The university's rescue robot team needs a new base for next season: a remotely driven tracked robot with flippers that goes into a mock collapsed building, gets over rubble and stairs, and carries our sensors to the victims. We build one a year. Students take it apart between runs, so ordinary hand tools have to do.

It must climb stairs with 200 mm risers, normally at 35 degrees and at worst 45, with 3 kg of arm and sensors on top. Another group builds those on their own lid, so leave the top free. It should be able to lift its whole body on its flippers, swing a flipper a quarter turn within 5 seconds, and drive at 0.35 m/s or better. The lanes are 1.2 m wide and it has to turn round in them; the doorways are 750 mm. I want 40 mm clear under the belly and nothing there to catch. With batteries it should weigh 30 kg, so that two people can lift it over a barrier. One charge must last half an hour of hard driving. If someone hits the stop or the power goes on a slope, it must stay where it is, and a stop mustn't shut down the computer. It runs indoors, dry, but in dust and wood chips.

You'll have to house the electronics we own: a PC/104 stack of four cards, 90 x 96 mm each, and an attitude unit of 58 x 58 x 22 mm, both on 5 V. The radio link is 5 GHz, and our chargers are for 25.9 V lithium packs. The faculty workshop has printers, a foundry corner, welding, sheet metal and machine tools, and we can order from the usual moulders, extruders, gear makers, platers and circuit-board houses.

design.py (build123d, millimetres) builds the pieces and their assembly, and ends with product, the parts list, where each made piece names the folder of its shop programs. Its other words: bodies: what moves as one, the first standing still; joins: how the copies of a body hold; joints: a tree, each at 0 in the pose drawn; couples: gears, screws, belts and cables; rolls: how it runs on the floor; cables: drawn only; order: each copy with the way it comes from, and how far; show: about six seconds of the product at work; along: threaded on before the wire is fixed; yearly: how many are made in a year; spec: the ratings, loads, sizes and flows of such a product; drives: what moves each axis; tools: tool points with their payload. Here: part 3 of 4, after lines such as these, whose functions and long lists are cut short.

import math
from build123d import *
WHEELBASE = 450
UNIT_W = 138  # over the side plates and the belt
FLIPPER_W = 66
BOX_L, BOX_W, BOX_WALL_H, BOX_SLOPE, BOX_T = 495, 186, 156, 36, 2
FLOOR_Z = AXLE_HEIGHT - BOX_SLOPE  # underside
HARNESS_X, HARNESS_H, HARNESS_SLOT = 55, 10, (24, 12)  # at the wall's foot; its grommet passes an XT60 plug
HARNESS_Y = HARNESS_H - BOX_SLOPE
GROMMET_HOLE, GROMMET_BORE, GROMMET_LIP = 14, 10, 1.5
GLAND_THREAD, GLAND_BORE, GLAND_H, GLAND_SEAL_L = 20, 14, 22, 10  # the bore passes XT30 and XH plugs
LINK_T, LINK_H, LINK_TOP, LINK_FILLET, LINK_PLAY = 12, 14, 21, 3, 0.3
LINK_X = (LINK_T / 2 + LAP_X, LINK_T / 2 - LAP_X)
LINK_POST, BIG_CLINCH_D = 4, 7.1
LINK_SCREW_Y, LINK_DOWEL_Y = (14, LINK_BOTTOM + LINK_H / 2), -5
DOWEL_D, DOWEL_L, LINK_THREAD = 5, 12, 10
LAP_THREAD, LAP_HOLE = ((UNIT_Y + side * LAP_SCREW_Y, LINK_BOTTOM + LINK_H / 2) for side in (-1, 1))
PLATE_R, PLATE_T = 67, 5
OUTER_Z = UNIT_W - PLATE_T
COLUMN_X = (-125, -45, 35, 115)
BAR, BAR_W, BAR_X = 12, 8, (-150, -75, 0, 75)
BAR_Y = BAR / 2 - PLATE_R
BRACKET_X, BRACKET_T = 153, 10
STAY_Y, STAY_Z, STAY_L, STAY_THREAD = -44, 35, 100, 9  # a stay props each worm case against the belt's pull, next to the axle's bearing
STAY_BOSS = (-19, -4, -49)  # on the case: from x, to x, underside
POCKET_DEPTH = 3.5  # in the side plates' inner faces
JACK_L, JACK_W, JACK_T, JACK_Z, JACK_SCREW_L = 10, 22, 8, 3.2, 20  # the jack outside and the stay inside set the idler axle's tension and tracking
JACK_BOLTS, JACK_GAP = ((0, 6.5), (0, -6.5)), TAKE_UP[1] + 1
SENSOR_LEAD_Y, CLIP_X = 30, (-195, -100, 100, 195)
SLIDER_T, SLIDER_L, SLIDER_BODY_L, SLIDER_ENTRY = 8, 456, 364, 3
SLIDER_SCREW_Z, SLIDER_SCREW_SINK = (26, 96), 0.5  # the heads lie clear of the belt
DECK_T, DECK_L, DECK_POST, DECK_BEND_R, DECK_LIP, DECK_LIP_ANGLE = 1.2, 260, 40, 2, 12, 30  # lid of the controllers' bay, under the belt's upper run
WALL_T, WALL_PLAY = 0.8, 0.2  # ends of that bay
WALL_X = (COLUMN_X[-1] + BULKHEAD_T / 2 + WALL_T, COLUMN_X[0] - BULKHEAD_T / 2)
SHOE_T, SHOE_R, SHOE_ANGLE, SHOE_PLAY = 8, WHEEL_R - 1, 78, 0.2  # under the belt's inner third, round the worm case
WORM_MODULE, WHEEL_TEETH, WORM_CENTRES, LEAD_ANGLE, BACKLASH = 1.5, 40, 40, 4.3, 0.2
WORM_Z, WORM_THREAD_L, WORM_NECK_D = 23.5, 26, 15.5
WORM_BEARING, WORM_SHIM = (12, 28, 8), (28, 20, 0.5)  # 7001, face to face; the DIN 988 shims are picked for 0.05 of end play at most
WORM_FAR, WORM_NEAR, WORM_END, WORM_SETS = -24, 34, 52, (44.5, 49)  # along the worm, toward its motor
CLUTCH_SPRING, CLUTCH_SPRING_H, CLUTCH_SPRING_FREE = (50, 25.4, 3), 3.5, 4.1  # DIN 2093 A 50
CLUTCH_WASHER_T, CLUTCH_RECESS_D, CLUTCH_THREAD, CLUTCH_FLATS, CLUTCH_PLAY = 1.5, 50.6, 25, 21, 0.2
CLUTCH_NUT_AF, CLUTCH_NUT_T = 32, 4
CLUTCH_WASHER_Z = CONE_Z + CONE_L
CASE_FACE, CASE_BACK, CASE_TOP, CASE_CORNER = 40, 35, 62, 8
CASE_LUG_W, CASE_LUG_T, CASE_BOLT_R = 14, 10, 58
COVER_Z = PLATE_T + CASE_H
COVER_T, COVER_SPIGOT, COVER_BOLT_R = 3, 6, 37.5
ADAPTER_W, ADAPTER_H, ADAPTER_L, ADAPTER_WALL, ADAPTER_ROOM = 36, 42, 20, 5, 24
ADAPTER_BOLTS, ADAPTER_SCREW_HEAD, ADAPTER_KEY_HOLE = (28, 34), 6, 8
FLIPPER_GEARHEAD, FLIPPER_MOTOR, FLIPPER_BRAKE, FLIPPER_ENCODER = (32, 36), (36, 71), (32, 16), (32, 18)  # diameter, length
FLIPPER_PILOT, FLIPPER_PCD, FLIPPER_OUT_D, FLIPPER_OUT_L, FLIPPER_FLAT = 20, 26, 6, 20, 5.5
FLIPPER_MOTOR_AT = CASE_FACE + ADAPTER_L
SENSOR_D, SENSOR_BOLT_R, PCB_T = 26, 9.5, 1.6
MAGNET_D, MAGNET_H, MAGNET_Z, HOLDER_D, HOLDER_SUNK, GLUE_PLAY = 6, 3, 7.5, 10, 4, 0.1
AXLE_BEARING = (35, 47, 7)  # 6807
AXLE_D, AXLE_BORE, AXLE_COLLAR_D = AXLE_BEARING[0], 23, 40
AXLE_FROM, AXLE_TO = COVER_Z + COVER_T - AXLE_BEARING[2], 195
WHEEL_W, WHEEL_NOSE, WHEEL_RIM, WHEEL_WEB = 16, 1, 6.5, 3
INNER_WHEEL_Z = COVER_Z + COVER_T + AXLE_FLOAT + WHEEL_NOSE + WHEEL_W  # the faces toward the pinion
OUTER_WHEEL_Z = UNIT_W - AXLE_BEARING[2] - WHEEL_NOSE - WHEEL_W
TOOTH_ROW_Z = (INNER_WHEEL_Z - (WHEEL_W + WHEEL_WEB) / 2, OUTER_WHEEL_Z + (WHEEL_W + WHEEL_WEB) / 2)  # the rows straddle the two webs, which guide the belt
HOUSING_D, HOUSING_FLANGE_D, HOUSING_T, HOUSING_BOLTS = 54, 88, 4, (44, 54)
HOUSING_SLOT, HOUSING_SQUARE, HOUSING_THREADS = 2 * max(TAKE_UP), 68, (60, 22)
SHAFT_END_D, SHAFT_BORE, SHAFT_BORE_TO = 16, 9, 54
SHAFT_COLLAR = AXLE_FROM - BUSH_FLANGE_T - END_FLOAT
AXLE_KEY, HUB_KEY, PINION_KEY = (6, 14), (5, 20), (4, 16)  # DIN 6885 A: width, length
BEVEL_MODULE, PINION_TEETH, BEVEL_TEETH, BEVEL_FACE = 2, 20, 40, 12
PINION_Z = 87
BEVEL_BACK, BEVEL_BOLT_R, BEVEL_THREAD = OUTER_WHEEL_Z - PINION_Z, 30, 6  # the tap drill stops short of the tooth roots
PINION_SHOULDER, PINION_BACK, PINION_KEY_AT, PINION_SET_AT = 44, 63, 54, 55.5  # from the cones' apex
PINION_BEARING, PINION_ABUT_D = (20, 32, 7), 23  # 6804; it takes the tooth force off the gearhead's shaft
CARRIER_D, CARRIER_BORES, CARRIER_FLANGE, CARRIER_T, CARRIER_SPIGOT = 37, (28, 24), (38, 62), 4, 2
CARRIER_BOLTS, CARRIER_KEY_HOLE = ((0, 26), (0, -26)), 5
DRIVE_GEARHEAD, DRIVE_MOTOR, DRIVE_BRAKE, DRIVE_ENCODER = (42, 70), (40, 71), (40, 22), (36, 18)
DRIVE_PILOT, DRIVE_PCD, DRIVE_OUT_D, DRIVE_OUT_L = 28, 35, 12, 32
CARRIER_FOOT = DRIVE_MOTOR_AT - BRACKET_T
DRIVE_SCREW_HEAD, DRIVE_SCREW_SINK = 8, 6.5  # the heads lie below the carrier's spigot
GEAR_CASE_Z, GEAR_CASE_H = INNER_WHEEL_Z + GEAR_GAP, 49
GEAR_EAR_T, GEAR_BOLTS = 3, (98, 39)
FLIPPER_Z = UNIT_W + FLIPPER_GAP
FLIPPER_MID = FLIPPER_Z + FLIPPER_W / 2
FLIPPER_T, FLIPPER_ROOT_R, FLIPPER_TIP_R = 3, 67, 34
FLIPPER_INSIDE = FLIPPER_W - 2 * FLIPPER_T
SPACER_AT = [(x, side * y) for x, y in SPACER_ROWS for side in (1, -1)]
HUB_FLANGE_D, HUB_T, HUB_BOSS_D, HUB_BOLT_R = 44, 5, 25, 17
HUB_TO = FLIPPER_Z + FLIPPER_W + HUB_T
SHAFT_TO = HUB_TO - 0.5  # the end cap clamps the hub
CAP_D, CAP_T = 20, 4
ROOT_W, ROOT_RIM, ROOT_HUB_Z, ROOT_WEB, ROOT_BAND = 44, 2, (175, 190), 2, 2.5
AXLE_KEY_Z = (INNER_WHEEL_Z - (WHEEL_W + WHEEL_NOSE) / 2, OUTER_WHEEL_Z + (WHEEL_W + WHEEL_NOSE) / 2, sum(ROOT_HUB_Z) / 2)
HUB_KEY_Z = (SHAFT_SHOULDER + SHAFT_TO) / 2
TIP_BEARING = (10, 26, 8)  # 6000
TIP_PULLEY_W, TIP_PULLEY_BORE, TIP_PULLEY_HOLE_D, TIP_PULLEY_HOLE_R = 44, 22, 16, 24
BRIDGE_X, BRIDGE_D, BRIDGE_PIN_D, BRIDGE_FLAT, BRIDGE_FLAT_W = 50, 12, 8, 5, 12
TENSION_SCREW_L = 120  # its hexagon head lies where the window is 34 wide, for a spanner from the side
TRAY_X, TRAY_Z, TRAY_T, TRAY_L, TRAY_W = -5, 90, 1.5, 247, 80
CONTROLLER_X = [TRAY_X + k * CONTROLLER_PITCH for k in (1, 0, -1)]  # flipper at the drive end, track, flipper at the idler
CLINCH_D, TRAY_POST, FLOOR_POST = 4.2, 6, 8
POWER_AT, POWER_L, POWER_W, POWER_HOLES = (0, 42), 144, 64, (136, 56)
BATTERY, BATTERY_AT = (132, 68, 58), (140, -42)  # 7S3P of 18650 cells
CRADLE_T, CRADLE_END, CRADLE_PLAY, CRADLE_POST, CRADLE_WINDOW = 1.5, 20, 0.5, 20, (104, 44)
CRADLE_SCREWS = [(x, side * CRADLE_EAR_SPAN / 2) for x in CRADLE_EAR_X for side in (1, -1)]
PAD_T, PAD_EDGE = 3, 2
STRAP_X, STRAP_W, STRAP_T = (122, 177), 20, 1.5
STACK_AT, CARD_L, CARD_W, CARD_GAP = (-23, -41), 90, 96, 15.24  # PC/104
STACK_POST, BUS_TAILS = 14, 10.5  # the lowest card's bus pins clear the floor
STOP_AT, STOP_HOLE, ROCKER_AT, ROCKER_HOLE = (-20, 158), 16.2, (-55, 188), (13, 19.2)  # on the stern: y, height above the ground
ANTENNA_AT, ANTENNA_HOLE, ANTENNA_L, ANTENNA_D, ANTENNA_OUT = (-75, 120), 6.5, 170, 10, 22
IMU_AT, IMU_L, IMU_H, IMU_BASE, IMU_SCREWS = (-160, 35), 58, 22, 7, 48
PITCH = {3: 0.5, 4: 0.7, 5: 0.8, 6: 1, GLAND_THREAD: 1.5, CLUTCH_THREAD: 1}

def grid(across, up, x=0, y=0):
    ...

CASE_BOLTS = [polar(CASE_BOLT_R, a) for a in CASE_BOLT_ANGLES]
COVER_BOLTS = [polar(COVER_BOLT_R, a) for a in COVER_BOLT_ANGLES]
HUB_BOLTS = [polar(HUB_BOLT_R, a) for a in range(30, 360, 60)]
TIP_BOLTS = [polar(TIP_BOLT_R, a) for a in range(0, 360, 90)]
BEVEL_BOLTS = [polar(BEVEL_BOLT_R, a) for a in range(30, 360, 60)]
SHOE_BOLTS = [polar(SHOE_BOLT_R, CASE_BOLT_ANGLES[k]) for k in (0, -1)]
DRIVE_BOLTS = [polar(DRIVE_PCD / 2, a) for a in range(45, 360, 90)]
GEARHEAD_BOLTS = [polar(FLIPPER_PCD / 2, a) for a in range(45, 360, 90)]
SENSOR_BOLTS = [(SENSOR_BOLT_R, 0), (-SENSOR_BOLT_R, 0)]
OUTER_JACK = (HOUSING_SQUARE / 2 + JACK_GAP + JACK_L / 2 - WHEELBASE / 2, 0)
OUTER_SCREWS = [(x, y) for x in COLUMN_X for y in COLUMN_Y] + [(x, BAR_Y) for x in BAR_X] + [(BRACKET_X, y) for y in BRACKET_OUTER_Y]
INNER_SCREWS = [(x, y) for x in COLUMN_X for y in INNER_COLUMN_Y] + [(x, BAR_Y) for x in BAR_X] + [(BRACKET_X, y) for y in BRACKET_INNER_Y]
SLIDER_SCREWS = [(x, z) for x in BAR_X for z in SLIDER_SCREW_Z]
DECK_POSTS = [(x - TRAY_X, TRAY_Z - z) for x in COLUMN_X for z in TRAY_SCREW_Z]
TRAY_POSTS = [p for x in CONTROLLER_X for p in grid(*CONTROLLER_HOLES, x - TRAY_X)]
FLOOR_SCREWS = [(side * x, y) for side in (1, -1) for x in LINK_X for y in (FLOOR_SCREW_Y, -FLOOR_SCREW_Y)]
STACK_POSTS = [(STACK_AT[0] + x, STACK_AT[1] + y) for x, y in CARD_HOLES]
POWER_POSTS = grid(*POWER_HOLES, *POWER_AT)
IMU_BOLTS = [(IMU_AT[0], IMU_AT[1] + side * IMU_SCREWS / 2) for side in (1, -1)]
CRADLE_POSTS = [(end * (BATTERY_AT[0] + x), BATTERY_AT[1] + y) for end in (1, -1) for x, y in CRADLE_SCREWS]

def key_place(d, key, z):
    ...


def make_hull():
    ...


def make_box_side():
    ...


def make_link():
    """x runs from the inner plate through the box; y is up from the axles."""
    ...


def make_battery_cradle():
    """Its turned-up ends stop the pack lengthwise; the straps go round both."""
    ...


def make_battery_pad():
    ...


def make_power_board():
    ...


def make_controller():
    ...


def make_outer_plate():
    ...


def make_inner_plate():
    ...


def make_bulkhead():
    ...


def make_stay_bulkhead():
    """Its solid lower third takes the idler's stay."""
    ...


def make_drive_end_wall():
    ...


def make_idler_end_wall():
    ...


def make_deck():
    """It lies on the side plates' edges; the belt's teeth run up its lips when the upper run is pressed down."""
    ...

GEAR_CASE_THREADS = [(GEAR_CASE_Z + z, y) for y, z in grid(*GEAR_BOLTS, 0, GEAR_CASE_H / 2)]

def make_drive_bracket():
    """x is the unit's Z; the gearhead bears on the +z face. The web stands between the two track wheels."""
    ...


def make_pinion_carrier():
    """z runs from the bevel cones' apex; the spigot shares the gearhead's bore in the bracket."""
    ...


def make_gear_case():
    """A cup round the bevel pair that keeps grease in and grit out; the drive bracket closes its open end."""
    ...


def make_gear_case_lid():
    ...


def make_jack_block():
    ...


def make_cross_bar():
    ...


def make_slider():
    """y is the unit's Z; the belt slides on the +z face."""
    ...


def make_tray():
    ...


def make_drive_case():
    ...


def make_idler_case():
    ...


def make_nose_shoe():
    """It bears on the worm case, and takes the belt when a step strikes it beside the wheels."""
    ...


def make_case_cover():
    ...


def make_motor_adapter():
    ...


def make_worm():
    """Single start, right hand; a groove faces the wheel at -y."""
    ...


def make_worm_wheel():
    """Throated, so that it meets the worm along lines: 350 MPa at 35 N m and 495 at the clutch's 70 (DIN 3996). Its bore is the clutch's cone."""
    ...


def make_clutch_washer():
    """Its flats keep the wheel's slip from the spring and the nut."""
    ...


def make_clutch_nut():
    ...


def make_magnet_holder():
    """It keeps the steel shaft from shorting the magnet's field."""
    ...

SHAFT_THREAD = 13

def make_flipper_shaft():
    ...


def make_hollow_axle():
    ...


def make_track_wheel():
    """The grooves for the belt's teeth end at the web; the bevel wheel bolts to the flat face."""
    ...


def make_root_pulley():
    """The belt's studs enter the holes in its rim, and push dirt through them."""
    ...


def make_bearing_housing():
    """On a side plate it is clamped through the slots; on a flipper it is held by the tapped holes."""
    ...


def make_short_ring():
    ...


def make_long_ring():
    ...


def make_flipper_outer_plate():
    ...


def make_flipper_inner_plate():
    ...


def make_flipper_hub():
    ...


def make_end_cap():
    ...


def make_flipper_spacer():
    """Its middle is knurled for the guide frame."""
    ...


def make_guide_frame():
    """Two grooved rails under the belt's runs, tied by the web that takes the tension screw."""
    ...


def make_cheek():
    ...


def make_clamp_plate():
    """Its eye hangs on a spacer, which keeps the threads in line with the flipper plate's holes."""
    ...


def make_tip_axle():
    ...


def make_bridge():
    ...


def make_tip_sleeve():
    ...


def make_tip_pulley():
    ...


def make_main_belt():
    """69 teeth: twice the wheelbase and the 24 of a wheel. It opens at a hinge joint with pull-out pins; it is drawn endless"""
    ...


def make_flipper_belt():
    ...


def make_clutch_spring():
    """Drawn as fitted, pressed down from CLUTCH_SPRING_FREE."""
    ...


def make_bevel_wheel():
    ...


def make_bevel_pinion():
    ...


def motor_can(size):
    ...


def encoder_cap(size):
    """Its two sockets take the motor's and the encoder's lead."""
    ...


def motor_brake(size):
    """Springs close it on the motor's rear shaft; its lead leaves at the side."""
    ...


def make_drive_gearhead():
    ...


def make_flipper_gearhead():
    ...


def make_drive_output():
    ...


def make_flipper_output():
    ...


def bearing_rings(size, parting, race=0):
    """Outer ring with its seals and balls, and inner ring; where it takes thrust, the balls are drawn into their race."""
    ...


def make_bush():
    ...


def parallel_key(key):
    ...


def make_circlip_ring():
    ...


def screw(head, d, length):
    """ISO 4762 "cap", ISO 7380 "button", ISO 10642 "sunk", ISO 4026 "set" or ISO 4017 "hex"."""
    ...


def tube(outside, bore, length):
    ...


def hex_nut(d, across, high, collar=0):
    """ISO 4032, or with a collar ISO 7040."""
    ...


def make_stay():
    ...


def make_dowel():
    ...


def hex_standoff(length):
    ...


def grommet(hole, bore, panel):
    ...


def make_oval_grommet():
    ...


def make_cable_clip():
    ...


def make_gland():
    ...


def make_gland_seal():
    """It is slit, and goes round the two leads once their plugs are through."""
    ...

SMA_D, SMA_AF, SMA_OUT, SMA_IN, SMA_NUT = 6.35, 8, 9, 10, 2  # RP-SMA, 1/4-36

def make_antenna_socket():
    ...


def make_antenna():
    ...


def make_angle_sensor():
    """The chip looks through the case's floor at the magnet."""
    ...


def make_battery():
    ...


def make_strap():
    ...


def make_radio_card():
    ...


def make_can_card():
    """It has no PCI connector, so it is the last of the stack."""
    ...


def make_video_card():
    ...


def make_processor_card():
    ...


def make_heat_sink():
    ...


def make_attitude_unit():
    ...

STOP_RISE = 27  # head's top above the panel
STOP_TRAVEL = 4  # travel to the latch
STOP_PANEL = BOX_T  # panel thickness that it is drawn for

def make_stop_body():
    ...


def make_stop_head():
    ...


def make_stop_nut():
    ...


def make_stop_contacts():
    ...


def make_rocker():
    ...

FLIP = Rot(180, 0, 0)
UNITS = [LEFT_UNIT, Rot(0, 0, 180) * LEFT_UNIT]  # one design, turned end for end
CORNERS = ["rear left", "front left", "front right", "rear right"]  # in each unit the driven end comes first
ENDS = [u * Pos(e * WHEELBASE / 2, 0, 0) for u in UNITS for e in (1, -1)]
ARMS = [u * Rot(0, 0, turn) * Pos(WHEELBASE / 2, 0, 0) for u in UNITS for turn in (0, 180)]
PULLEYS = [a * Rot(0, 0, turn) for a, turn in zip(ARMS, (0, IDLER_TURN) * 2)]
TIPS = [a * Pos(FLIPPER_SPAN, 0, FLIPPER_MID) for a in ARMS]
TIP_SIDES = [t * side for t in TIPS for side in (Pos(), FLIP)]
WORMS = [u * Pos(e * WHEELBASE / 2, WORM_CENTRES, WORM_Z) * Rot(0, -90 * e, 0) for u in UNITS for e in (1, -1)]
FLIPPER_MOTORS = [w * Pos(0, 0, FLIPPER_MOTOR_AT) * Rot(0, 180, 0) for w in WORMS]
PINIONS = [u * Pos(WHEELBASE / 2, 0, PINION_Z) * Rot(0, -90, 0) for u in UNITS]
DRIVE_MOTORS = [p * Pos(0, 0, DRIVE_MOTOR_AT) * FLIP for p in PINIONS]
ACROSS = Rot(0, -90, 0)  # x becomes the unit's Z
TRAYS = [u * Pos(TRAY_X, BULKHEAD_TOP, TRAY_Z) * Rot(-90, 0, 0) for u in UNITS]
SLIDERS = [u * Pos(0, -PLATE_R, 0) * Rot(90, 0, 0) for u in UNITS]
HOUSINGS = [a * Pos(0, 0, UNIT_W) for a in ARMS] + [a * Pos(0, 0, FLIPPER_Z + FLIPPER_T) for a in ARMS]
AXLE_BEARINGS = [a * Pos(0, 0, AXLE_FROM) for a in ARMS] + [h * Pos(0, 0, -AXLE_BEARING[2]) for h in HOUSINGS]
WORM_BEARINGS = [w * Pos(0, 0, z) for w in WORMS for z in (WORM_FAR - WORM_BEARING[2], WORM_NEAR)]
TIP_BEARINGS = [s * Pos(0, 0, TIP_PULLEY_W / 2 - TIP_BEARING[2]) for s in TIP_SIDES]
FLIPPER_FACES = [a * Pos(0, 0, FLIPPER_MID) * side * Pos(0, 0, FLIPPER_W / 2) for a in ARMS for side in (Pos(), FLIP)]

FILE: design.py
BOX_SIDES = [Rot(0, 0, turn) * Pos(0, BOX_T - BOX_W / 2, FLOOR_Z) * Rot(90, 0, 0) for turn in (0, 180)]
POST_Z = FLOOR_Z + FLOOR_POST
CARD_Z = [FLOOR_Z + STACK_POST + k * (PCB_T + CARD_GAP) for k in range(4)]
STERN = Location(Plane.YZ.offset(BOX_L / 2))
STOP_PLACE, ROCKER_PLACE, ANTENNA_PLACE = STERN * Pos(*STOP_AT), STERN * Pos(*ROCKER_AT) * Rot(0, 0, 90), STERN * Pos(*ANTENNA_AT)
CRADLES = [Pos(0, BATTERY_AT[1], FLOOR_Z + CRADLE_POST) * Rot(0, 0, turn) * Pos(BATTERY_AT[0], 0) for turn in (0, 180)]
DECKS = [t * Pos(0, 0, TRAY_T + DECK_POST) for t in TRAYS]
SHOES = [e * Pos(0, 0, PLATE_T + CASE_LUG_T + SHOE_T / 2) * Rot(0, 180 * k, 0) * Pos(0, 0, -SHOE_T / 2) for k, e in enumerate(ENDS)]
STAYS = [u * Pos(e * (WHEELBASE / 2 + STAY_BOSS[0] + STAY_THREAD - STAY_L - 1), STAY_Y, STAY_Z) * Rot(0, -90 * e, 0) for u in UNITS for e in (1, -1)]
STAY_SEATS = [u * Pos(x, STAY_Y, STAY_Z) * Rot(0, 90 * e, 0) for u in UNITS for e, x in ((1, BRACKET_X + BRACKET_T / 2), (-1, WALL_X[1] - WALL_T))]
JACKS = [u * Pos(*OUTER_JACK, UNIT_W) for u in UNITS]
TAKE_UP_BOLTS = [[e * Pos(x, y) * FLIP for x, y in CASE_BOLTS] for e in ENDS[1::2]]
HOUSING_SEATS = [h * Pos(x, y, HOUSING_T) for h in HOUSINGS[:4] for x, y in grid(*HOUSING_BOLTS)]
WASHER_4, WASHER_5 = (9, 4.3, 0.8), (10, 5.3, 1)  # ISO 7089

if __name__ == "__main__":
    hull, box_side, link, cradle, battery_pad = make_hull(), make_box_side(), make_link(), make_battery_cradle(), make_battery_pad()
    stay_bulkhead, drive_wall, idler_wall, deck, nose_shoe = make_stay_bulkhead(), make_drive_end_wall(), make_idler_end_wall(), make_deck(), make_nose_shoe()
    gear_case, gear_case_lid, drive_brake, stay, gland_seal = make_gear_case(), make_gear_case_lid(), motor_brake(DRIVE_BRAKE), make_stay(), make_gland_seal()
    clutch_washer, clutch_spring, clutch_nut, worm_shim = make_clutch_washer(), make_clutch_spring(), make_clutch_nut(), tube(*WORM_SHIM)
    inner_plate, outer_plate, bulkhead, drive_bracket = make_inner_plate(), make_outer_plate(), make_bulkhead(), make_drive_bracket()
    cross_bar, slider, tray, controller = make_cross_bar(), make_slider(), make_tray(), make_controller()
    drive_case, idler_case, case_cover, motor_adapter = make_drive_case(), make_idler_case(), make_case_cover(), make_motor_adapter()
    worm, worm_wheel, flipper_shaft, hollow_axle = make_worm(), make_worm_wheel(), make_flipper_shaft(), make_hollow_axle()
    track_wheel, root_pulley, housing, short_ring, long_ring = make_track_wheel(), make_root_pulley(), make_bearing_housing(), make_short_ring(), make_long_ring()
    flipper_inner, flipper_outer, hub, spacer, guide = make_flipper_inner_plate(), make_flipper_outer_plate(), make_flipper_hub(), make_flipper_spacer(), make_guide_frame()
    cheek, clamp_plate, tip_axle, bridge, tip_sleeve, tip_pulley = make_cheek(), make_clamp_plate(), make_tip_axle(), make_bridge(), make_tip_sleeve(), make_tip_pulley()
    main_belt, flipper_belt, bevel_wheel, bevel_pinion = make_main_belt(), make_flipper_belt(), make_bevel_wheel(), make_bevel_pinion()
    drive_gearhead, drive_motor, drive_encoder, drive_output = make_drive_gearhead(), motor_can(DRIVE_MOTOR), encoder_cap(DRIVE_ENCODER), make_drive_output()
    flipper_gearhead, flipper_motor, flipper_encoder, flipper_output = make_flipper_gearhead(), motor_can(FLIPPER_MOTOR), encoder_cap(FLIPPER_ENCODER), make_flipper_output()
    flipper_brake = motor_brake(FLIPPER_BRAKE)

    axle_rings, worm_rings, tip_rings = bearing_rings(AXLE_BEARING, 39.2), bearing_rings(WORM_BEARING, 17.1, 1), bearing_rings(TIP_BEARING, 15.1)
    axle_key, hub_key, pinion_key = (parallel_key(k) for k in (AXLE_KEY, HUB_KEY, PINION_KEY))
    bush, circlip, dowel, gland, sensor, battery, strap = make_bush(), make_circlip_ring(), make_dowel(), make_gland(), make_angle_sensor(), make_battery(), make_strap()
    plate_grommet, box_grommet, cable_clip = grommet(GROMMET_HOLE, GROMMET_BORE, PLATE_T - POCKET_DEPTH), make_oval_grommet(), make_cable_clip()
    jack_block, carrier, magnet_holder, pinion_rings = make_jack_block(), make_pinion_carrier(), make_magnet_holder(), bearing_rings(PINION_BEARING, 23.8)
    magnet, end_cap, tray_post, floor_post = tube(MAGNET_D, 0, MAGNET_H), make_end_cap(), tube(CLINCH_D, 3, TRAY_POST), tube(CLINCH_D, 3, FLOOR_POST)
    stack_post, link_post, cradle_post, stud = tube(CLINCH_D, 3, STACK_POST), tube(BIG_CLINCH_D, 5, LINK_POST), tube(BIG_CLINCH_D, 4, CRADLE_POST), tube(3, 0, 12)
    card_post, deck_post, nut_3, lock_nut_5 = hex_standoff(CARD_GAP), hex_standoff(DECK_POST), hex_nut(3, 5.5, 2.4), hex_nut(5, 8, 4.7, 1.5)
    sunk_3x6, sunk_3x10, sunk_3x12, sunk_4x12, sunk_4x16, sunk_5x12, sunk_6x16 = (screw("sunk", *size) for size in ((3, 6), (3, 10), (3, 12), (4, 12), (4, 16), (5, 12), (6, 16)))
    button_3x6, button_3x16, button_4x8, button_5x18, button_6x25 = (screw("button", *size) for size in ((3, 6), (3, 16), (4, 8), (5, 18), (6, 25)))
    cap_3x10, cap_3x25, cap_4x10, cap_4x12, cap_6x12 = (screw("cap", *size) for size in ((3, 10), (3, 25), (4, 10), (4, 12), (6, 12)))
    set_3x4, set_4x4, set_4x20 = (screw("set", *size) for size in ((3, 4), (4, 4), (4, JACK_SCREW_L)))
    hex_4x10, hex_5x12, hex_6x120 = (screw("hex", *size) for size in ((4, 10), (5, 12), (6, TENSION_SCREW_L)))
    washer_4, washer_5 = tube(*WASHER_4), tube(*WASHER_5)

    assembly = Compound(children=[
        Pos(0, 0, FLOOR_Z) * hull,  # Hull-1
        *[s * box_side for s in BOX_SIDES],  # Box side
        *[s * Pos(HARNESS_X, HARNESS_H) * box_grommet for s in BOX_SIDES],  # Box grommet
        *[Pos(x, y, FLOOR_Z) * link_post for x, y in FLOOR_SCREWS],  # Link post
        *[Pos(x, y, FLOOR_Z + LINK_POST + LINK_H) * button_5x18 for x, y in FLOOR_SCREWS],  # Floor screw
        *[Pos(x, y, FLOOR_Z) * floor_post for x, y in POWER_POSTS],  # Floor post
        *[Pos(x, y, FLOOR_Z) * stack_post for x, y in STACK_POSTS],  # Stack post
        Pos(*POWER_AT, POST_Z) * make_power_board(),  # Power board-1
        *[Pos(x, y, POST_Z + PCB_T) * button_3x6 for x, y in POWER_POSTS],  # Power board screw
        Pos(*STACK_AT, CARD_Z[0]) * make_can_card(),  # CAN card-1
        Pos(*STACK_AT, CARD_Z[1]) * make_radio_card(),  # Radio card-1
        Pos(*STACK_AT, CARD_Z[2]) * make_video_card(),  # Video card-1
        Pos(*STACK_AT, CARD_Z[3]) * make_processor_card(),  # Processor card-1
        Pos(*STACK_AT, CARD_Z[3] + PCB_T) * Pos(0, 3, 0) * make_heat_sink(),  # Processor cooler-1
        *[Pos(x, y, z + PCB_T) * card_post for z in CARD_Z[:-1] for x, y in STACK_POSTS],  # Card post
        *[Pos(x, y, CARD_Z[-1] + PCB_T) * button_3x6 for x, y in STACK_POSTS],  # Card screw
        STOP_PLACE * make_stop_body(),  # Stop body-1
        STOP_PLACE * make_stop_head(),  # Stop head-1
        STOP_PLACE * make_stop_nut(),  # Stop nut-1
        STOP_PLACE * make_stop_contacts(),  # Stop contacts-1
        ROCKER_PLACE * make_rocker(),  # Main switch-1
        ANTENNA_PLACE * make_antenna_socket(),  # Antenna socket-1
        ANTENNA_PLACE * hex_nut(SMA_D, SMA_AF, SMA_NUT),  # Antenna nut-1
        ANTENNA_PLACE * make_antenna(),  # Antenna-1
        Pos(*IMU_AT, FLOOR_Z + BOX_T) * make_attitude_unit(),  # Attitude unit-1
        *[Pos(x, y, FLOOR_Z) * stud for x, y in IMU_BOLTS],  # Attitude unit screw
        *[Pos(x, y, FLOOR_Z + BOX_T + IMU_BASE) * nut_3 for x, y in IMU_BOLTS],  # Attitude unit nut
        *[Pos(x, y, FLOOR_Z) * cradle_post for x, y in CRADLE_POSTS],  # Cradle post
        *[c * cradle for c in CRADLES],  # Battery cradle
        *[c * Pos(x, y, CRADLE_T) * button_4x8 for c in CRADLES for x, y in CRADLE_SCREWS],  # Cradle screw
        *[c * Pos(0, 0, CRADLE_T) * battery_pad for c in CRADLES],  # Battery pad
        *[c * Pos(0, 0, CRADLE_T + PAD_T) * battery for c in CRADLES],  # Battery
        *[c * Pos(x - BATTERY_AT[0], 0) * strap for c in CRADLES for x in STRAP_X],  # Battery strap

        *[u * inner_plate for u in UNITS],  # Inner plate
        *[u * Pos(0, 0, OUTER_Z) * outer_plate for u in UNITS],  # Outer plate
        *[u * Pos(x, 0, 0) * Rot(0, 90, 0) * link for u in UNITS for x in LINK_X],  # Body link
        *[u * Pos(x, LINK_DOWEL_Y, PLATE_T - DOWEL_L) * dowel for u in UNITS for x in LINK_X],  # Link dowel
        *[u * Pos(x, y, PLATE_T) * cap_6x12 for u in UNITS for x in LINK_X for y in LINK_SCREW_Y],  # Link screw
        *[u * Pos(x, 0, 0) * Rot(0, 90, 0) * Pos(*LAP_HOLE, LINK_T / 2) * button_6x25 for u in UNITS for x in LINK_X],  # Lap screw
        *[u * Pos(x, 0, 0) * ACROSS * bulkhead for u in UNITS for x in COLUMN_X[1:]],  # Bulkhead
        *[u * Pos(COLUMN_X[0], 0, 0) * ACROSS * stay_bulkhead for u in UNITS],  # Stay bulkhead
        *[u * Pos(WALL_X[0], 0, 0) * ACROSS * drive_wall for u in UNITS],  # Drive end wall
        *[u * Pos(WALL_X[1], 0, 0) * ACROSS * idler_wall for u in UNITS],  # Idler end wall
        *[u * Pos(BRACKET_X, 0, 0) * ACROSS * drive_bracket for u in UNITS],  # Drive bracket
        *[u * Pos(x, BAR_Y, 0) * cross_bar for u in UNITS for x in BAR_X],  # Cross bar
        *[u * Pos(x, y, 0) * FLIP * sunk_4x12 for u in UNITS for x, y in INNER_SCREWS],  # Inner plate screw
        *[u * Pos(x, y, UNIT_W) * sunk_4x12 for u in UNITS for x, y in OUTER_SCREWS],  # Outer plate screw
        *[s * slider for s in SLIDERS],  # Belt slider
        *[s * Pos(x, z, SLIDER_T - SLIDER_SCREW_SINK) * sunk_4x16 for s in SLIDERS for x, z in SLIDER_SCREWS],  # Slider screw
        *[u * main_belt for u in UNITS],  # Main belt
        *[j * jack_block for j in JACKS],  # Jack block
        *[j * Pos(x, y, JACK_T) * sunk_3x12 for j in JACKS for x, y in JACK_BOLTS],  # Jack block screw
        *[j * Pos(JACK_SCREW_L - JACK_GAP - JACK_L / 2, 0, JACK_Z) * Rot(0, 90, 0) * set_4x20 for j in JACKS],  # Jack screw
        *[u * Pos(HARNESS_X, HARNESS_Y, PLATE_T) * gland for u in UNITS],  # Gland
        *[u * Pos(HARNESS_X, HARNESS_Y, PLATE_T) * gland_seal for u in UNITS],  # Gland seal
        *[u * Pos(0, SENSOR_LEAD_Y, 0) * plate_grommet for u in UNITS],  # Plate grommet
        *[u * Pos(x, SENSOR_LEAD_Y, 0) * FLIP * cable_clip for u in UNITS for x in CLIP_X],  # Cable clip
        *[t * tray for t in TRAYS],  # Tray
        *[t * Pos(x, y, TRAY_T) * deck_post for t in TRAYS for x, y in DECK_POSTS],  # Deck post
        *[place * deck for place in DECKS],  # Deck
        *[place * Pos(x, y, DECK_T) * button_3x6 for place in DECKS for x, y in DECK_POSTS],  # Deck screw
        *[t * Pos(x, y) * tray_post for t in TRAYS for x, y in TRAY_POSTS],  # Tray post
        *[t * Pos(x - TRAY_X, 0, TRAY_POST) * controller for t in TRAYS for x in CONTROLLER_X],  # Motor controller
        *[t * Pos(x, y, TRAY_POST + PCB_T) * button_3x6 for t in TRAYS for x, y in TRAY_POSTS],  # Controller screw

        *[m * drive_gearhead for m in DRIVE_MOTORS],  # Drive gearhead
        *[m * Pos(0, 0, -DRIVE_GEARHEAD[1]) * drive_motor for m in DRIVE_MOTORS],  # Drive motor
        *[m * Pos(0, 0, -DRIVE_GEARHEAD[1] - DRIVE_MOTOR[1]) * drive_brake for m in DRIVE_MOTORS],  # Drive brake
        *[m * Pos(0, 0, -DRIVE_GEARHEAD[1] - DRIVE_MOTOR[1] - DRIVE_BRAKE[1]) * drive_encoder for m in DRIVE_MOTORS],  # Drive encoder
        *[m * drive_output for m in DRIVE_MOTORS],  # Drive output
        *[m * Pos(x, y, BRACKET_T - DRIVE_SCREW_SINK) * cap_4x10 for m in DRIVE_MOTORS for x, y in DRIVE_BOLTS],  # Drive motor screw
        *[p * key_place(DRIVE_OUT_D, PINION_KEY, PINION_KEY_AT) * pinion_key for p in PINIONS],  # Pinion key
        *[p * bevel_pinion for p in PINIONS],  # Bevel pinion
        *[p * Pos(0, 0, PINION_SHOULDER) * pinion_rings[0] for p in PINIONS],  # Pinion bearing outer
        *[p * Pos(0, 0, PINION_SHOULDER) * pinion_rings[1] for p in PINIONS],  # Pinion bearing inner
        *[p * Pos(0, DRIVE_OUT_D / 2 + 4, PINION_SET_AT) * Rot(-90, 0, 0) * set_4x4 for p in PINIONS],  # Pinion set screw
        *[p * carrier for p in PINIONS],  # Pinion carrier
        *[p * Pos(x, y, CARRIER_FOOT - CARRIER_T) * FLIP * cap_4x12 for p in PINIONS for x, y in CARRIER_BOLTS],  # Carrier screw
        *[a * Pos(0, 0, PINION_Z) * bevel_wheel for a in ARMS[::2]],  # Bevel wheel
        *[a * Pos(x, y, OUTER_WHEEL_Z + WHEEL_WEB) * button_4x8 for a in ARMS[::2] for x, y in BEVEL_BOLTS],  # Bevel screw
        *[a * Pos(0, 0, GEAR_CASE_Z) * gear_case for a in ARMS[::2]],  # Gear case
        *[a * Pos(0, 0, GEAR_CASE_Z + GEAR_CASE_H) * gear_case_lid for a in ARMS[::2]],  # Gear case lid
        *[a * Pos(GEAR_EAR_T - CARRIER_FOOT, y, z) * Rot(0, 90, 0) * cap_3x10 for a in ARMS[::2] for z, y in GEAR_CASE_THREADS],  # Gear case screw

        *[e * Pos(0, 0, PLATE_T) * drive_case for e in ENDS[::2]],  # Drive end case
        *[e * Pos(0, 0, PLATE_T) * idler_case for e in ENDS[1::2]],  # Idler end case
        *[e * Pos(x, y) * FLIP * sunk_5x12 for e in ENDS[::2] for x, y in CASE_BOLTS],  # Case screw
        *[b * washer_5 for bolts in TAKE_UP_BOLTS for b in bolts],  # Take-up washer
        *[b * Pos(0, 0, WASHER_5[2]) * hex_5x12 for bolts in TAKE_UP_BOLTS for b in bolts],  # Take-up screw
        *[s * stay for s in STAYS],  # Stay
        *[s * washer_5 for s in STAY_SEATS],  # Stay washer
        *[s * Pos(0, 0, WASHER_5[2]) * lock_nut_5 for s in STAY_SEATS],  # Stay nut
        *[s * nose_shoe for s in SHOES],  # Nose shoe
        *[e * Pos((-1) ** k * x, y, PLATE_T + CASE_LUG_T + SHOE_T) * button_3x16 for k, e in enumerate(ENDS) for x, y in SHOE_BOLTS],  # Shoe screw
        *[e * Pos(0, 0, COVER_Z) * case_cover for e in ENDS],  # Case cover
        *[e * Pos(x, y, COVER_Z + COVER_T) * sunk_3x10 for e in ENDS for x, y in COVER_BOLTS],  # Cover screw
        *[e * Pos(0, 0, PLATE_T) * sensor for e in ENDS],  # Angle sensor
        *[e * Pos(x, y, PLATE_T - PCB_T) * FLIP * button_3x6 for e in ENDS for x, y in SENSOR_BOLTS],  # Sensor screw
        *[w * worm for w in WORMS],  # Worm
        *[w * Pos(0, FLIPPER_FLAT - FLIPPER_OUT_D / 2 + 4, z) * Rot(-90, 0, 0) * set_3x4 for w in WORMS for z in WORM_SETS],  # Worm set screw
        *[b * worm_rings[0] for b in WORM_BEARINGS],  # Worm bearing outer
        *[b * worm_rings[1] for b in WORM_BEARINGS],  # Worm bearing inner
        *[w * Pos(0, 0, WORM_NEAR + WORM_BEARING[2]) * worm_shim for w in WORMS],  # Worm shim
        *[w * Pos(0, 0, CASE_FACE) * motor_adapter for w in WORMS],  # Motor adapter
        *[w * Pos(x, y, FLIPPER_MOTOR_AT) * cap_3x25 for w in WORMS for x, y in grid(*ADAPTER_BOLTS)],  # Adapter screw
        *[m * flipper_gearhead for m in FLIPPER_MOTORS],  # Flipper gearhead
        *[m * Pos(0, 0, -FLIPPER_GEARHEAD[1]) * flipper_motor for m in FLIPPER_MOTORS],  # Flipper motor
        *[m * Pos(0, 0, -FLIPPER_GEARHEAD[1] - FLIPPER_MOTOR[1]) * flipper_brake for m in FLIPPER_MOTORS],  # Flipper brake
        *[m * Pos(0, 0, -FLIPPER_GEARHEAD[1] - FLIPPER_MOTOR[1] - FLIPPER_BRAKE[1]) * flipper_encoder for m in FLIPPER_MOTORS],  # Flipper encoder
        *[m * flipper_output for m in FLIPPER_MOTORS],  # Flipper output
        *[m * Pos(x, y, ADAPTER_WALL) * cap_3x10 for m in FLIPPER_MOTORS for x, y in GEARHEAD_BOLTS],  # Gearhead screw
        *[a * flipper_shaft for a in ARMS],  # Flipper shaft
        *[a * magnet_holder for a in ARMS],  # Magnet holder
        *[a * Pos(0, 0, MAGNET_Z) * magnet for a in ARMS],  # Magnet
        *[a * Pos(0, 0, WORM_Z) * worm_wheel for a in ARMS],  # Worm wheel
        *[a * Pos(0, 0, CLUTCH_WASHER_Z) * clutch_washer for a in ARMS],  # Clutch washer
        *[a * Pos(0, 0, CLUTCH_WASHER_Z + CLUTCH_WASHER_T) * clutch_spring for a in ARMS],  # Clutch spring
        *[a * Pos(0, 0, CLUTCH_WASHER_Z + CLUTCH_WASHER_T + CLUTCH_SPRING_H) * clutch_nut for a in ARMS],  # Clutch nut

        *[a * hollow_axle for a in PULLEYS],  # Hollow axle
        *[a * place * bush for a in ARMS for place in (Pos(0, 0, AXLE_FROM) * FLIP, Pos(0, 0, AXLE_TO))],  # Shaft bush
        *[a * key_place(AXLE_D, AXLE_KEY, z) * axle_key for a in PULLEYS for z in AXLE_KEY_Z],  # Axle key
        *[a * place * track_wheel for a in PULLEYS for place in (Pos(0, 0, INNER_WHEEL_Z) * FLIP, Pos(0, 0, OUTER_WHEEL_Z))],  # Track wheel
        *[b * axle_rings[0] for b in AXLE_BEARINGS],  # Axle bearing outer
        *[b * axle_rings[1] for b in AXLE_BEARINGS],  # Axle bearing inner
        *[h * housing for h in HOUSINGS],  # Bearing housing
        *[s * washer_4 for s in HOUSING_SEATS],  # Housing washer
        *[s * Pos(0, 0, WASHER_4[2]) * hex_4x10 for s in HOUSING_SEATS],  # Housing screw
        *[f * Pos(x, y) * sunk_3x6 for f in FLIPPER_FACES[1::2] for x, y in grid(*HOUSING_THREADS)],  # Flipper housing screw
        *[a * Pos(0, 0, UNIT_W) * short_ring for a in ARMS],  # Short ring
        *[a * Pos(0, 0, FLIPPER_Z + FLIPPER_T) * long_ring for a in ARMS],  # Long ring
        *[a * Pos(0, 0, FLIPPER_MID) * root_pulley for a in PULLEYS],  # Root pulley
        *[a * Pos(0, 0, ROOT_HUB_Z[1]) * circlip for a in ARMS],  # Circlip

        *[f * Pos(0, 0, -FLIPPER_T) * flipper_outer for f in FLIPPER_FACES[::2]],  # Flipper outer plate
        *[f * Pos(0, 0, -FLIPPER_T) * flipper_inner for f in FLIPPER_FACES[1::2]],  # Flipper inner plate
        *[a * Pos(x, y, FLIPPER_MID) * spacer for a in ARMS for x, y in SPACER_AT],  # Flipper spacer
        *[f * Pos(x, y) * sunk_3x10 for f in FLIPPER_FACES for x, y in SPACER_AT],  # Spacer screw
        *[a * Pos(0, 0, FLIPPER_MID) * guide for a in ARMS],  # Guide frame
        *[a * Pos(0, 0, FLIPPER_Z) * flipper_belt for a in ARMS],  # Flipper belt
        *[a * key_place(SHAFT_END_D, HUB_KEY, HUB_KEY_Z) * hub_key for a in ARMS],  # Hub key
        *[a * Pos(0, 0, HUB_TO - HUB_T) * hub for a in ARMS],  # Flipper hub
        *[a * Pos(x, y, HUB_TO - HUB_T - FLIPPER_T) * FLIP * button_4x8 for a in ARMS for x, y in HUB_BOLTS],  # Hub screw
        *[a * Pos(0, 0, HUB_TO) * end_cap for a in ARMS],  # End cap
        *[a * Pos(0, 0, HUB_TO + CAP_T) * sunk_6x16 for a in ARMS],  # End screw
        *[t * tip_axle for t in TIPS],  # Tip axle
        *[t * tip_pulley for t in TIPS],  # Tip pulley
        *[b * tip_rings[0] for b in TIP_BEARINGS],  # Tip bearing outer
        *[b * tip_rings[1] for b in TIP_BEARINGS],  # Tip bearing inner
        *[s * Pos(0, 0, TIP_PULLEY_W / 2) * tip_sleeve for s in TIP_SIDES],  # Tip sleeve
        *[s * Pos(0, 0, FLIPPER_INSIDE / 2 - FLIPPER_T) * cheek for s in TIP_SIDES],  # Cheek
        *[s * Pos(0, 0, FLIPPER_INSIDE / 2 - 2 * FLIPPER_T) * clamp_plate for s in TIP_SIDES],  # Clamp plate
        *[s * Pos(x, y, FLIPPER_W / 2) * sunk_3x10 for s in TIP_SIDES for x, y in TIP_BOLTS],  # Tip screw
        *[t * Pos(-BRIDGE_X, 0, 0) * bridge for t in TIPS],  # Bridge
        *[t * Pos(-BRIDGE_X - BRIDGE_FLAT - TENSION_SCREW_L, 0, 0) * Rot(0, -90, 0) * hex_6x120 for t in TIPS],  # Tension screw
    ])


# ---------------------------------------------------------------- the product

def copies(name, per, k):
    """The k-th set of per copies of a piece."""
    return [f"{name}-{per * k + n + 1}" for n in range(per)]


def sets(k, counts):
    return [c for name, per in counts.items() for c in copies(name, per, k)]


def point(place, x=0, y=0, z=0):
    return [round(v, 3) for v in (place * Pos(x, y, z)).position]


def way(place, x=0, y=0, z=0):
    return [round(a - b, 3) for a, b in zip(point(place, x, y, z), point(place))]


def made(material, finish, *names):
    return {name: {"folder": name.lower().replace(" ", "_"), "material": material, "finish": finish} for name in names}


def standard(code, *names, finish="blackened steel"):
    return {name: {"bought": code, "finish": finish} for name in names}


def bought(name, material, finish, grams, threads=()):
    return {"bought": name, "material": material, "finish": finish, "grams": grams, **({"threads": list(threads)} if threads else {})}


def thread(d, start, end, male=False, pitch=None):
    return {"male": male, "d": d, "pitch": pitch or PITCH[d], "from": list(start), "to": list(end)}


def standoff(length, metal, grams):
    return bought(f"male-female hexagon standoff M3 x {length} + 6, 5.5 across flats, {metal}", metal, metal, grams,
                  [thread(3, (0, 0, 0), (0, 0, -6), True), thread(3, (0, 0, length), (0, 0, length - 6))])


def key_piece(key, grams):
    return bought(f"parallel key DIN6885 A {key[0]} x {key[0]} x {key[1]}, steel C45", "steel C45", "bright steel", grams)


GREY, PURPLE, TAN = "#85879c anodised aluminium", "#8f6289 anodised aluminium", "#857a64 anodised aluminium"
DRIVE_UNIT = "DC motor 40 mm, 24 V 150 W, with planetary gearbox 42 mm 66:1, spring-applied brake 0.4 N m and 500-line encoder"
FLIPPER_UNIT = "DC motor 36 mm, 24 V 70 W, with planetary gearbox 32 mm 33:1, spring-applied brake 0.1 N m and 500-line encoder"
PROCESSOR = "PC/104-plus processor card 5 V 10 W with heat sink and fan"
STOP = "emergency stop button 16 mm, 30 mm head, twist release, 2 NC"
SEALED_6807 = "ball bearing 6807-2RS, 35 x 47 x 7"
SEALED_7001 = "angular contact ball bearing 7001 A-2RS, 12 x 28 x 8"
GLAND = "cable gland M20 x 1.5 with a slit two-hole seal"
PIGTAIL = "RP-SMA bulkhead socket with nut and coaxial pigtail"

# Every screw in metal is set with medium thread locker. The worm cases and the bevel teeth are greased.
pieces = {
    **made("aluminium 5052-H32", GREY, "Hull", "Box side"),
    **made("aluminium 5052-H32", "aluminium", "Tray", "Battery cradle", "Drive end wall", "Idler end wall"),
    **made("aluminium 5052-H32", "black anodised aluminium", "Deck"),
    **made("aluminium 6061-T6", PURPLE, "Inner plate", "Outer plate"),
    **made("aluminium 6061-T6", GREY, "Flipper inner plate", "Flipper outer plate", "Flipper spacer", "Cheek", "Clamp plate"),
    **made("aluminium 6061-T6", TAN, "Root pulley", "Track wheel"),
    **made("aluminium 6061-T6", "aluminium", "Bulkhead", "Stay bulkhead", "Drive bracket", "Cross bar", "Drive end case", "Idler end case", "Case cover", "Motor adapter",
           "Bearing housing", "Short ring", "Long ring", "Tip sleeve", "Bridge", "Jack block", "Pinion carrier", "Magnet holder"),
    **made("aluminium 7075-T6", "aluminium", "Hollow axle", "Flipper hub"),
    **made("aluminium 7075-T6", GREY, "Body link"),
    **made("alloy steel 42CrMo4", "blackened steel", "Worm", "Flipper shaft", "End cap"),
    **made("structural steel S355", "blackened steel", "Clutch nut"),
    **made("spring steel", "steel", "Clutch washer"),
    **made("PETG", "black plastic", "Gear case", "Gear case lid"),
    **made("acetal (POM)", "black plastic", "Nose shoe"),
    **made("stainless steel 303", "stainless steel", "Tip axle"),
    **made("acetal (POM)", "#d8d5c8 plastic", "Belt slider"),
    **made("acetal (POM)", "#9396a4 plastic", "Guide frame", "Tip pulley"),
    **made("rubber", "black rubber", "Battery pad"),
    **made("FR4", "green plastic", "Motor controller", "Power board"),
    "Main belt": bought("cleated rubber conveyor belt 138 x 1380 at its cords, two rows of T20 teeth, low-friction nylon fabric inside, pinned joint", "rubber", "#2a2a28 rubber", 1440),
    "Flipper belt": bought("cleated rubber conveyor belt 66 x 960 at its cords, 48 drive studs, low-friction nylon fabric inside, endless", "rubber", "#2a2a28 rubber", 465),
    "Drive gearhead": bought(DRIVE_UNIT, "steel", "steel", 440, [thread(4, (x, y, 0), (x, y, -8)) for x, y in DRIVE_BOLTS]),
    "Drive motor": bought(DRIVE_UNIT, "steel", "black paint", 480),
    "Drive brake": bought(DRIVE_UNIT, "steel", "black paint", 70),
    "Drive encoder": bought(DRIVE_UNIT, "pa6", "dark grey plastic", 15),
    "Drive output": bought(DRIVE_UNIT, "steel", "steel", 35),
    "Flipper gearhead": bought(FLIPPER_UNIT, "steel", "steel", 155, [thread(3, (x, y, 0), (x, y, -6)) for x, y in GEARHEAD_BOLTS]),
    "Flipper motor": bought(FLIPPER_UNIT, "steel", "black paint", 350),
    "Flipper brake": bought(FLIPPER_UNIT, "steel", "black paint", 35),
    "Flipper encoder": bought(FLIPPER_UNIT, "pa6", "dark grey plastic", 15),
    "Flipper output": bought(FLIPPER_UNIT, "steel", "steel", 7),
    "Bevel wheel": bought("hardened straight bevel gear, module 2, 40 teeth, bore 40, six M4", "steel C45", "blackened steel", 238,
                          [thread(4, (x, y, BEVEL_BACK), (x, y, BEVEL_BACK - BEVEL_THREAD)) for x, y in BEVEL_BOLTS]),
    "Bevel pinion": bought("straight bevel gear with hardened teeth, module 2, 20 teeth, bore 12 with keyway, hub finished to 20 m5", "steel C45", "blackened steel", 107,
                           [thread(4, (0, PINION_BEARING[0] / 2, PINION_SET_AT), (0, DRIVE_OUT_D / 2, PINION_SET_AT))]),
    # A stock gear, rebored as the bevel pair is: a throat takes a hob of the worm's own size, fed in radially.
    "Worm wheel": bought("throated worm wheel, module 1.5, 40 teeth, right hand, for a single-start worm at 40 centres, bore finished to a 10 degree cone", "phosphor bronze", "bronze", 165),
    "Axle bearing outer": bought(SEALED_6807, "bearing steel", "ground steel", 18),
    "Axle bearing inner": bought(SEALED_6807, "bearing steel", "ground steel", 11),
    "Worm bearing outer": bought(SEALED_7001, "bearing steel", "ground steel", 16),
    "Worm bearing inner": bought(SEALED_7001, "bearing steel", "ground steel", 7),
    "Worm shim": bought("shim ring DIN 988 20 x 28 x 0.5", "steel", "bright steel", 1.2),
    "Clutch spring": bought("disc spring 50 x 25.4 x 3, series A of DIN 2093, 4.1 high when free, set to 3.5 for 8800 N", "spring steel 51CrV4", "blackened steel", 34.3),
    **standard("BEARING 6804", "Pinion bearing outer", "Pinion bearing inner", finish="ground steel"),  # all bearings are sealed, 2RS
    **standard("BEARING 6000", "Tip bearing outer", "Tip bearing inner", finish="ground steel"),
    "Shaft bush": bought("flanged plain bush 20 x 23 x 16.5, flange 30, plastic", "filled pa6 with solid lubricant", "dark grey plastic", 3.06),
    "Axle key": key_piece(AXLE_KEY, 3.6), "Hub key": key_piece(HUB_KEY, 3.7), "Pinion key": key_piece(PINION_KEY, 1.9),

    "Circlip": bought("shaft circlip DIN 471 35 x 1.5, groove 33 x 1.6", "spring steel", "blackened spring steel", 4.1),
    "Angle sensor": bought("potted absolute magnetic angle sensor, 5 V, 12 bit PWM output, with sealed socket", "FR4", "green plastic", 4),
    "Battery": bought("lithium-ion battery pack 25.9 V 10 Ah, 30 A, with protection circuit, thermistor and XT60 lead", "lithium cells in shrink sleeve", "#27479a plastic", 1150),
    "Battery strap": {**bought("hook-and-loop strap 20 x 350", "fabric", "black fabric", 6), "flexible": True},
    "Radio card": bought("PC/104-plus miniPCI carrier with 802.11a radio card, 5 V 2 W", "FR4", "#1d5c34 plastic", 85),
    "CAN card": bought("PC/104 two-channel CAN card, 5 V 1 W", "FR4", "#1d5c34 plastic", 70),
    "Video card": bought("PC/104-plus video compression card, 5 V 2 W", "FR4", "#1d5c34 plastic", 80),
    "Processor card": bought(PROCESSOR, "FR4", "#1d5c34 plastic", 110),
    "Processor cooler": bought(PROCESSOR, "aluminium", "black paint", 70),
    "Attitude unit": bought("attitude and heading unit 58 x 58 x 22, 5 V, RS-232", "ABS on an aluminium base", "orange plastic", 50),
    "Antenna": bought("5 GHz dipole antenna, 170 long, with swivelling right-angle RP-SMA plug", "ABS", "black plastic", 16, [thread(SMA_D, (0, 0, SMA_NUT + 2), (0, 0, SMA_OUT), False, 0.7)]),
    "Antenna socket": bought(PIGTAIL, "brass", "brass", 6, [thread(SMA_D, (0, 0, -BOX_T), (0, 0, SMA_OUT), True, 0.7)]),
    "Antenna nut": bought(PIGTAIL, "brass", "brass", 0.4, [thread(SMA_D, (0, 0, 0), (0, 0, SMA_NUT), False, 0.7)]),
    "Stop body": bought(STOP, "pa6", "black plastic", 5, [thread(16, (0, 0, -9.5), (0, 0, -0.5), True, 1)]),
    "Stop head": bought(STOP, "pa6", "red plastic", 6),
    "Stop nut": bought(STOP, "pa6", "grey plastic", 1.5, [thread(16, (0, 0, -5.9), (0, 0, -STOP_PANEL), False, 1)]),
    "Stop contacts": bought(STOP, "pa6", "grey plastic", 5),
    **standard("SWITCH rocker", "Main switch", finish="black plastic"),
    "Gland": bought(GLAND, "pa6", "grey plastic", 9, [thread(GLAND_THREAD, (0, 0, 0), (0, 0, -8), True)]),
    "Gland seal": bought(GLAND, "rubber", "black rubber", 1.5),
    "Plate grommet": bought("slit rubber grommet for a 14 mm hole, 14 x 10, 1.5 mm panel", "rubber", "grey rubber", 1),
    "Box grommet": bought("oval rubber grommet for a 24 x 12 slot, 2 mm panel", "rubber", "#85879c rubber", 1),
    "Cable clip": bought("self-adhesive cable clip 12 x 12 for a 3 mm cable", "pa6", "black plastic", 0.4),
    "Card post": standoff(CARD_GAP, "brass", 3.3), "Deck post": standoff(DECK_POST, "aluminium", 2.8),
    **standard("STANDOFF M3x14", "Stack post", finish="zinc steel"),
    **standard("STANDOFF M4x20", "Cradle post", finish="zinc steel"),
    **standard("STANDOFF M5x4", "Link post", finish="zinc steel"),
    **standard("STUD M3x12", "Attitude unit screw", finish="zinc steel"),
    **standard("ISO4032 M3", "Attitude unit nut", finish="zinc steel"),
    **standard("ROD M5x100", "Stay", finish="zinc steel"),
    **standard("ISO7040 M5", "Stay nut", finish="zinc steel"),
    **standard("STANDOFF M3x8", "Floor post", finish="zinc steel"),
    **standard("STANDOFF M3x6", "Tray post", finish="zinc steel"),
    **standard("MAGNET 6x3", "Magnet", finish="nickel"),  # magnetised across its diameter
    **standard("ISO2338 5x12", "Link dowel", finish="steel"),
    **standard("ISO10642 M3x10", "Cover screw", "Spacer screw", "Tip screw"),
    **standard("ISO10642 M3x6", "Flipper housing screw"),
    **standard("ISO10642 M3x12", "Jack block screw"),
    **standard("ISO10642 M4x12", "Inner plate screw", "Outer plate screw"),
    **standard("ISO10642 M4x16", "Slider screw"),
    **standard("ISO10642 M5x12", "Case screw"),
    **standard("ISO10642 M6x16", "End screw", finish="zinc steel"),
    **standard("ISO7380 M3x6", "Power board screw", "Card screw", "Deck screw", "Controller screw", "Sensor screw", finish="zinc steel"),
    **standard("ISO7380 M3x16", "Shoe screw"),
    **standard("ISO7380 M4x8", "Hub screw", "Cradle screw", "Bevel screw"),
    **standard("ISO7380 M5x18", "Floor screw"),
    **standard("ISO7380 M6x25", "Lap screw"),
    **standard("ISO4762 M3x10", "Gearhead screw", "Gear case screw"),
    **standard("ISO4762 M3x25", "Adapter screw"),
    **standard("ISO4762 M4x10", "Drive motor screw"),
    **standard("ISO4762 M4x12", "Carrier screw"),
    **standard("ISO4762 M6x12", "Link screw"),
    **standard("ISO4017 M4x10", "Housing screw"),  # hexagon heads: a thin spanner reaches them behind the flipper and beside the box
    **standard("ISO4017 M5x12", "Take-up screw"),
    **standard("ISO7089 M4", "Housing washer", finish="zinc steel"),
    **standard("ISO7089 M5", "Take-up washer", "Stay washer", finish="zinc steel"),
    **standard("ISO4026 M3x4", "Worm set screw"),
    **standard("ISO4026 M4x4", "Pinion set screw"),
    **standard("ISO4026 M4x20", "Jack screw"),
    **standard("ISO4017 M6x120", "Tension screw"),
}
pieces["Flipper shaft"]["threads"] = [thread(CLUTCH_THREAD, (0, 0, SHAFT_COLLAR), (0, 0, CLUTCH_WASHER_Z + CLUTCH_WASHER_T + 1), True), thread(6, (0, 0, SHAFT_TO), (0, 0, SHAFT_TO - SHAFT_THREAD))]
for name, hand in (("Drive end case", 1), ("Idler end case", -1)):
    pieces[name]["threads"] = [thread(5, *((hand * x, STAY_Y, STAY_Z - PLATE_T) for x in (STAY_BOSS[0], STAY_BOSS[0] + STAY_THREAD)))]
pieces["Clutch nut"]["threads"] = [thread(CLUTCH_THREAD, (0, 0, 0), (0, 0, CLUTCH_NUT_T))]

bodies, couples, drives = {"frame": ["Hull-1"], "stop head": ["Stop head-1"]}, [], []
joints = [{"name": "stop", "type": "slide", "on": "frame", "moves": "stop head", "at": point(STOP_PLACE, z=STOP_RISE), "axis": way(STOP_PLACE, z=-1), "range": [0, STOP_TRAVEL],
           "holds_by": ["Stop head-1", "Stop body-1"]}]
joins = [["Hull-1", side, "weld"] for side in copies("Box side", 2, 0)]  # TIG, outside corner seams
CLINCHED = sets(0, {"Floor post": 4, "Stack post": 4, "Link post": 8, "Cradle post": 8, "Attitude unit screw": 2})
joins += [[post, "Hull-1", "press"] for post in CLINCHED] + [[f"Battery pad-{n}", f"Battery cradle-{n}", "glue"] for n in (1, 2)]
joins += [["Main switch-1", "Hull-1", "snap"]]
joins += [[strap, f"Battery-{k + 1}", "tie"] for k in (0, 1) for strap in copies("Battery strap", 2, k)]  # round the pack and its cradle
TRACKS = ["left track", "right track"]
AXLES = [TRACKS[0], "left idler", TRACKS[1], "right idler"]
CASES = ["Drive end case-1", "Idler end case-1", "Drive end case-2", "Idler end case-2"]

for k, track in enumerate(TRACKS):
    n, pinion = k + 1, track.replace("track", "pinion")
    bodies[pinion] = sets(k, {"Drive output": 1, "Pinion key": 1, "Bevel pinion": 1, "Pinion set screw": 1, "Pinion bearing inner": 1})
    joints.append({"name": pinion, "type": "hinge", "on": "frame", "moves": pinion, "at": point(DRIVE_MOTORS[k]), "axis": [1, 0, 0]})
    couples += [{"follows": pinion, "drive": track, "ratio": -BEVEL_TEETH / PINION_TEETH, "between": [f"Bevel pinion-{n}", f"Bevel wheel-{n}"]},
                *({"follows": AXLES[2 * k + 1], "drive": track, "between": [f"Track wheel-{4 * n - row}", f"Track wheel-{4 * n - 2 - row}"], "belt": f"Main belt-{n}"}
                  for row in range(len(TOOTH_ROW_Z)))]
    # 0.17 N m x 66 x 0.72 x 2 x 0.95, against 11.4 N m on a 35 degree stair and 12.8 at 45; the controller limits the peak to 10 A. The brake holds 0.4 x 132 = 53 N m.
    drives.append({"joint": track, "by": [f"Drive gearhead-{n}", f"Drive output-{n}"], "rated": 15, "peak": 25, "speed": 318, "brake": True})
    joins += [[f"Drive end wall-{n}", f"Bulkhead-{3 * n}", "glue"], [f"Idler end wall-{n}", f"Stay bulkhead-{n}", "glue"], [f"Gear case lid-{n}", f"Gear case-{n}", "glue"]]
    joins += [[post, f"Tray-{n}", "press"] for post in copies("Tray post", 12, k)]
    joins += [[dowel, link, "press"] for dowel, link in zip(copies("Link dowel", 2, k), copies("Body link", 2, k))]
    joins += [[f"Pinion bearing inner-{n}", f"Bevel pinion-{n}", "press"], [f"Pinion bearing outer-{n}", f"Pinion carrier-{n}", "press"]]
    joins += [[clip, f"Inner plate-{n}", "glue"] for clip in copies("Cable clip", len(CLIP_X), k)]
    joins += [[f"Box grommet-{n}", f"Box side-{n}", "snap"], [f"Plate grommet-{n}", f"Inner plate-{n}", "snap"]]

for k, corner in enumerate(CORNERS):
    n, axle, flipper, worm_joint, tip = k + 1, AXLES[k], f"{corner} flipper", f"{corner} worm", f"{corner} tip"
    aft = 1 if corner.startswith("rear") else -1
    bodies[axle] = sets(k, {"Hollow axle": 1, "Shaft bush": 2, "Axle key": 3, "Track wheel": 2, "Short ring": 1, "Long ring": 1, "Root pulley": 1, "Circlip": 1})
    bodies[axle] += [f"Axle bearing inner-{n + 4 * row}" for row in range(3)] + ([] if k % 2 else sets(k // 2, {"Bevel wheel": 1, "Bevel screw": 6}))
    bodies[flipper] = sets(k, {"Flipper outer plate": 1, "Flipper inner plate": 1, "Flipper shaft": 1, "Magnet holder": 1, "Magnet": 1, "Worm wheel": 1, "Flipper spacer": 6,
                               "Spacer screw": 12, "Guide frame": 1, "Flipper belt": 1, "Hub key": 1, "Flipper hub": 1, "Hub screw": 6, "End cap": 1, "End screw": 1, "Tip axle": 1,
                               "Tip bearing inner": 2, "Tip sleeve": 2, "Cheek": 2, "Clamp plate": 2, "Tip screw": 8, "Bridge": 1, "Tension screw": 1})
    bodies[flipper] += sets(k, {"Clutch washer": 1, "Clutch spring": 1, "Clutch nut": 1})  # the wheel slips on the shaft at 70 N m; the angle sensor stays with the flipper
    bodies[flipper] += copies("Flipper housing screw", 4, k) + [f"Bearing housing-{n + 4}", f"Axle bearing outer-{n + 8}"]
    bodies[worm_joint] = sets(k, {"Worm": 1, "Worm set screw": 2, "Worm bearing inner": 2, "Flipper output": 1})
    bodies[tip] = sets(k, {"Tip pulley": 1, "Tip bearing outer": 2})
    joints += [{"name": axle, "type": "hinge", "on": "frame", "moves": axle, "at": point(ARMS[k], z=PINION_Z), "axis": [0, 1, 0]},
               {"name": flipper, "type": "hinge", "on": "frame", "moves": flipper, "at": point(ARMS[k], z=FLIPPER_MID), "axis": [0, -aft, 0], "range": [-180, 180]},  # it turns without end
               {"name": worm_joint, "type": "hinge", "on": "frame", "moves": worm_joint, "at": point(WORMS[k]), "axis": [1, 0, 0]},
               {"name": tip, "type": "hinge", "on": flipper, "moves": tip, "at": point(TIPS[k]), "axis": [0, 1, 0]}]
    couples += [{"follows": worm_joint, "drive": flipper, "ratio": aft * WHEEL_TEETH, "between": [f"Worm-{n}", f"Worm wheel-{n}"]},
                {"follows": tip, "drive": axle, "between": [f"Tip pulley-{n}", f"Root pulley-{n}"], "belt": f"Flipper belt-{n}"}]
    # 0.08 N m x 33 x 0.75 x 40 x 0.45, against 27 N m to stand on four tips and 34 with their scrub. The brake holds 0.1 x 33 x 40 = 132 N m even if the worm has no friction.
    drives.append({"joint": flipper, "by": [f"Flipper gearhead-{n}", f"Flipper output-{n}"], "rated": 35, "peak": 50, "speed": 25, "brake": True})
    for names, holder in ((copies("Shaft bush", 2, k), f"Hollow axle-{n}"), (copies("Worm bearing inner", 2, k), f"Worm-{n}"),
                          (copies("Tip bearing outer", 2, k), f"Tip pulley-{n}"), (sets(k, {"Tip bearing inner": 2, "Cheek": 2}), f"Tip axle-{n}"), (copies("Cheek", 2, k), f"Bridge-{n}"),
                          (copies("Flipper spacer", 6, k), f"Guide frame-{n}"), ([f"Axle bearing outer-{n}"], f"Case cover-{n}"),
                          ([f"Axle bearing outer-{n + 4}"], f"Bearing housing-{n}"), ([f"Axle bearing outer-{n + 8}"], f"Bearing housing-{n + 4}")):
        joins += [[name, holder, "press"] for name in names]
    joins += [[f"Magnet-{n}", f"Magnet holder-{n}", "glue"], [f"Magnet holder-{n}", f"Flipper shaft-{n}", "glue"], [f"Circlip-{n}", f"Hollow axle-{n}", "snap"]]


# ---- order of assembly

def put(names, source=None, travel=None, **more):
    return {"put": [names] if isinstance(names, str) else names, **({"from": source, "travel": travel} if source else {}), **more}


def group(name, steps, source, travel):
    return [{"group": name, "steps": steps}, put("@" + name, source, travel)]


def rings(name, n):
    return [f"{name} bearing outer-{n}", f"{name} bearing inner-{n}"]
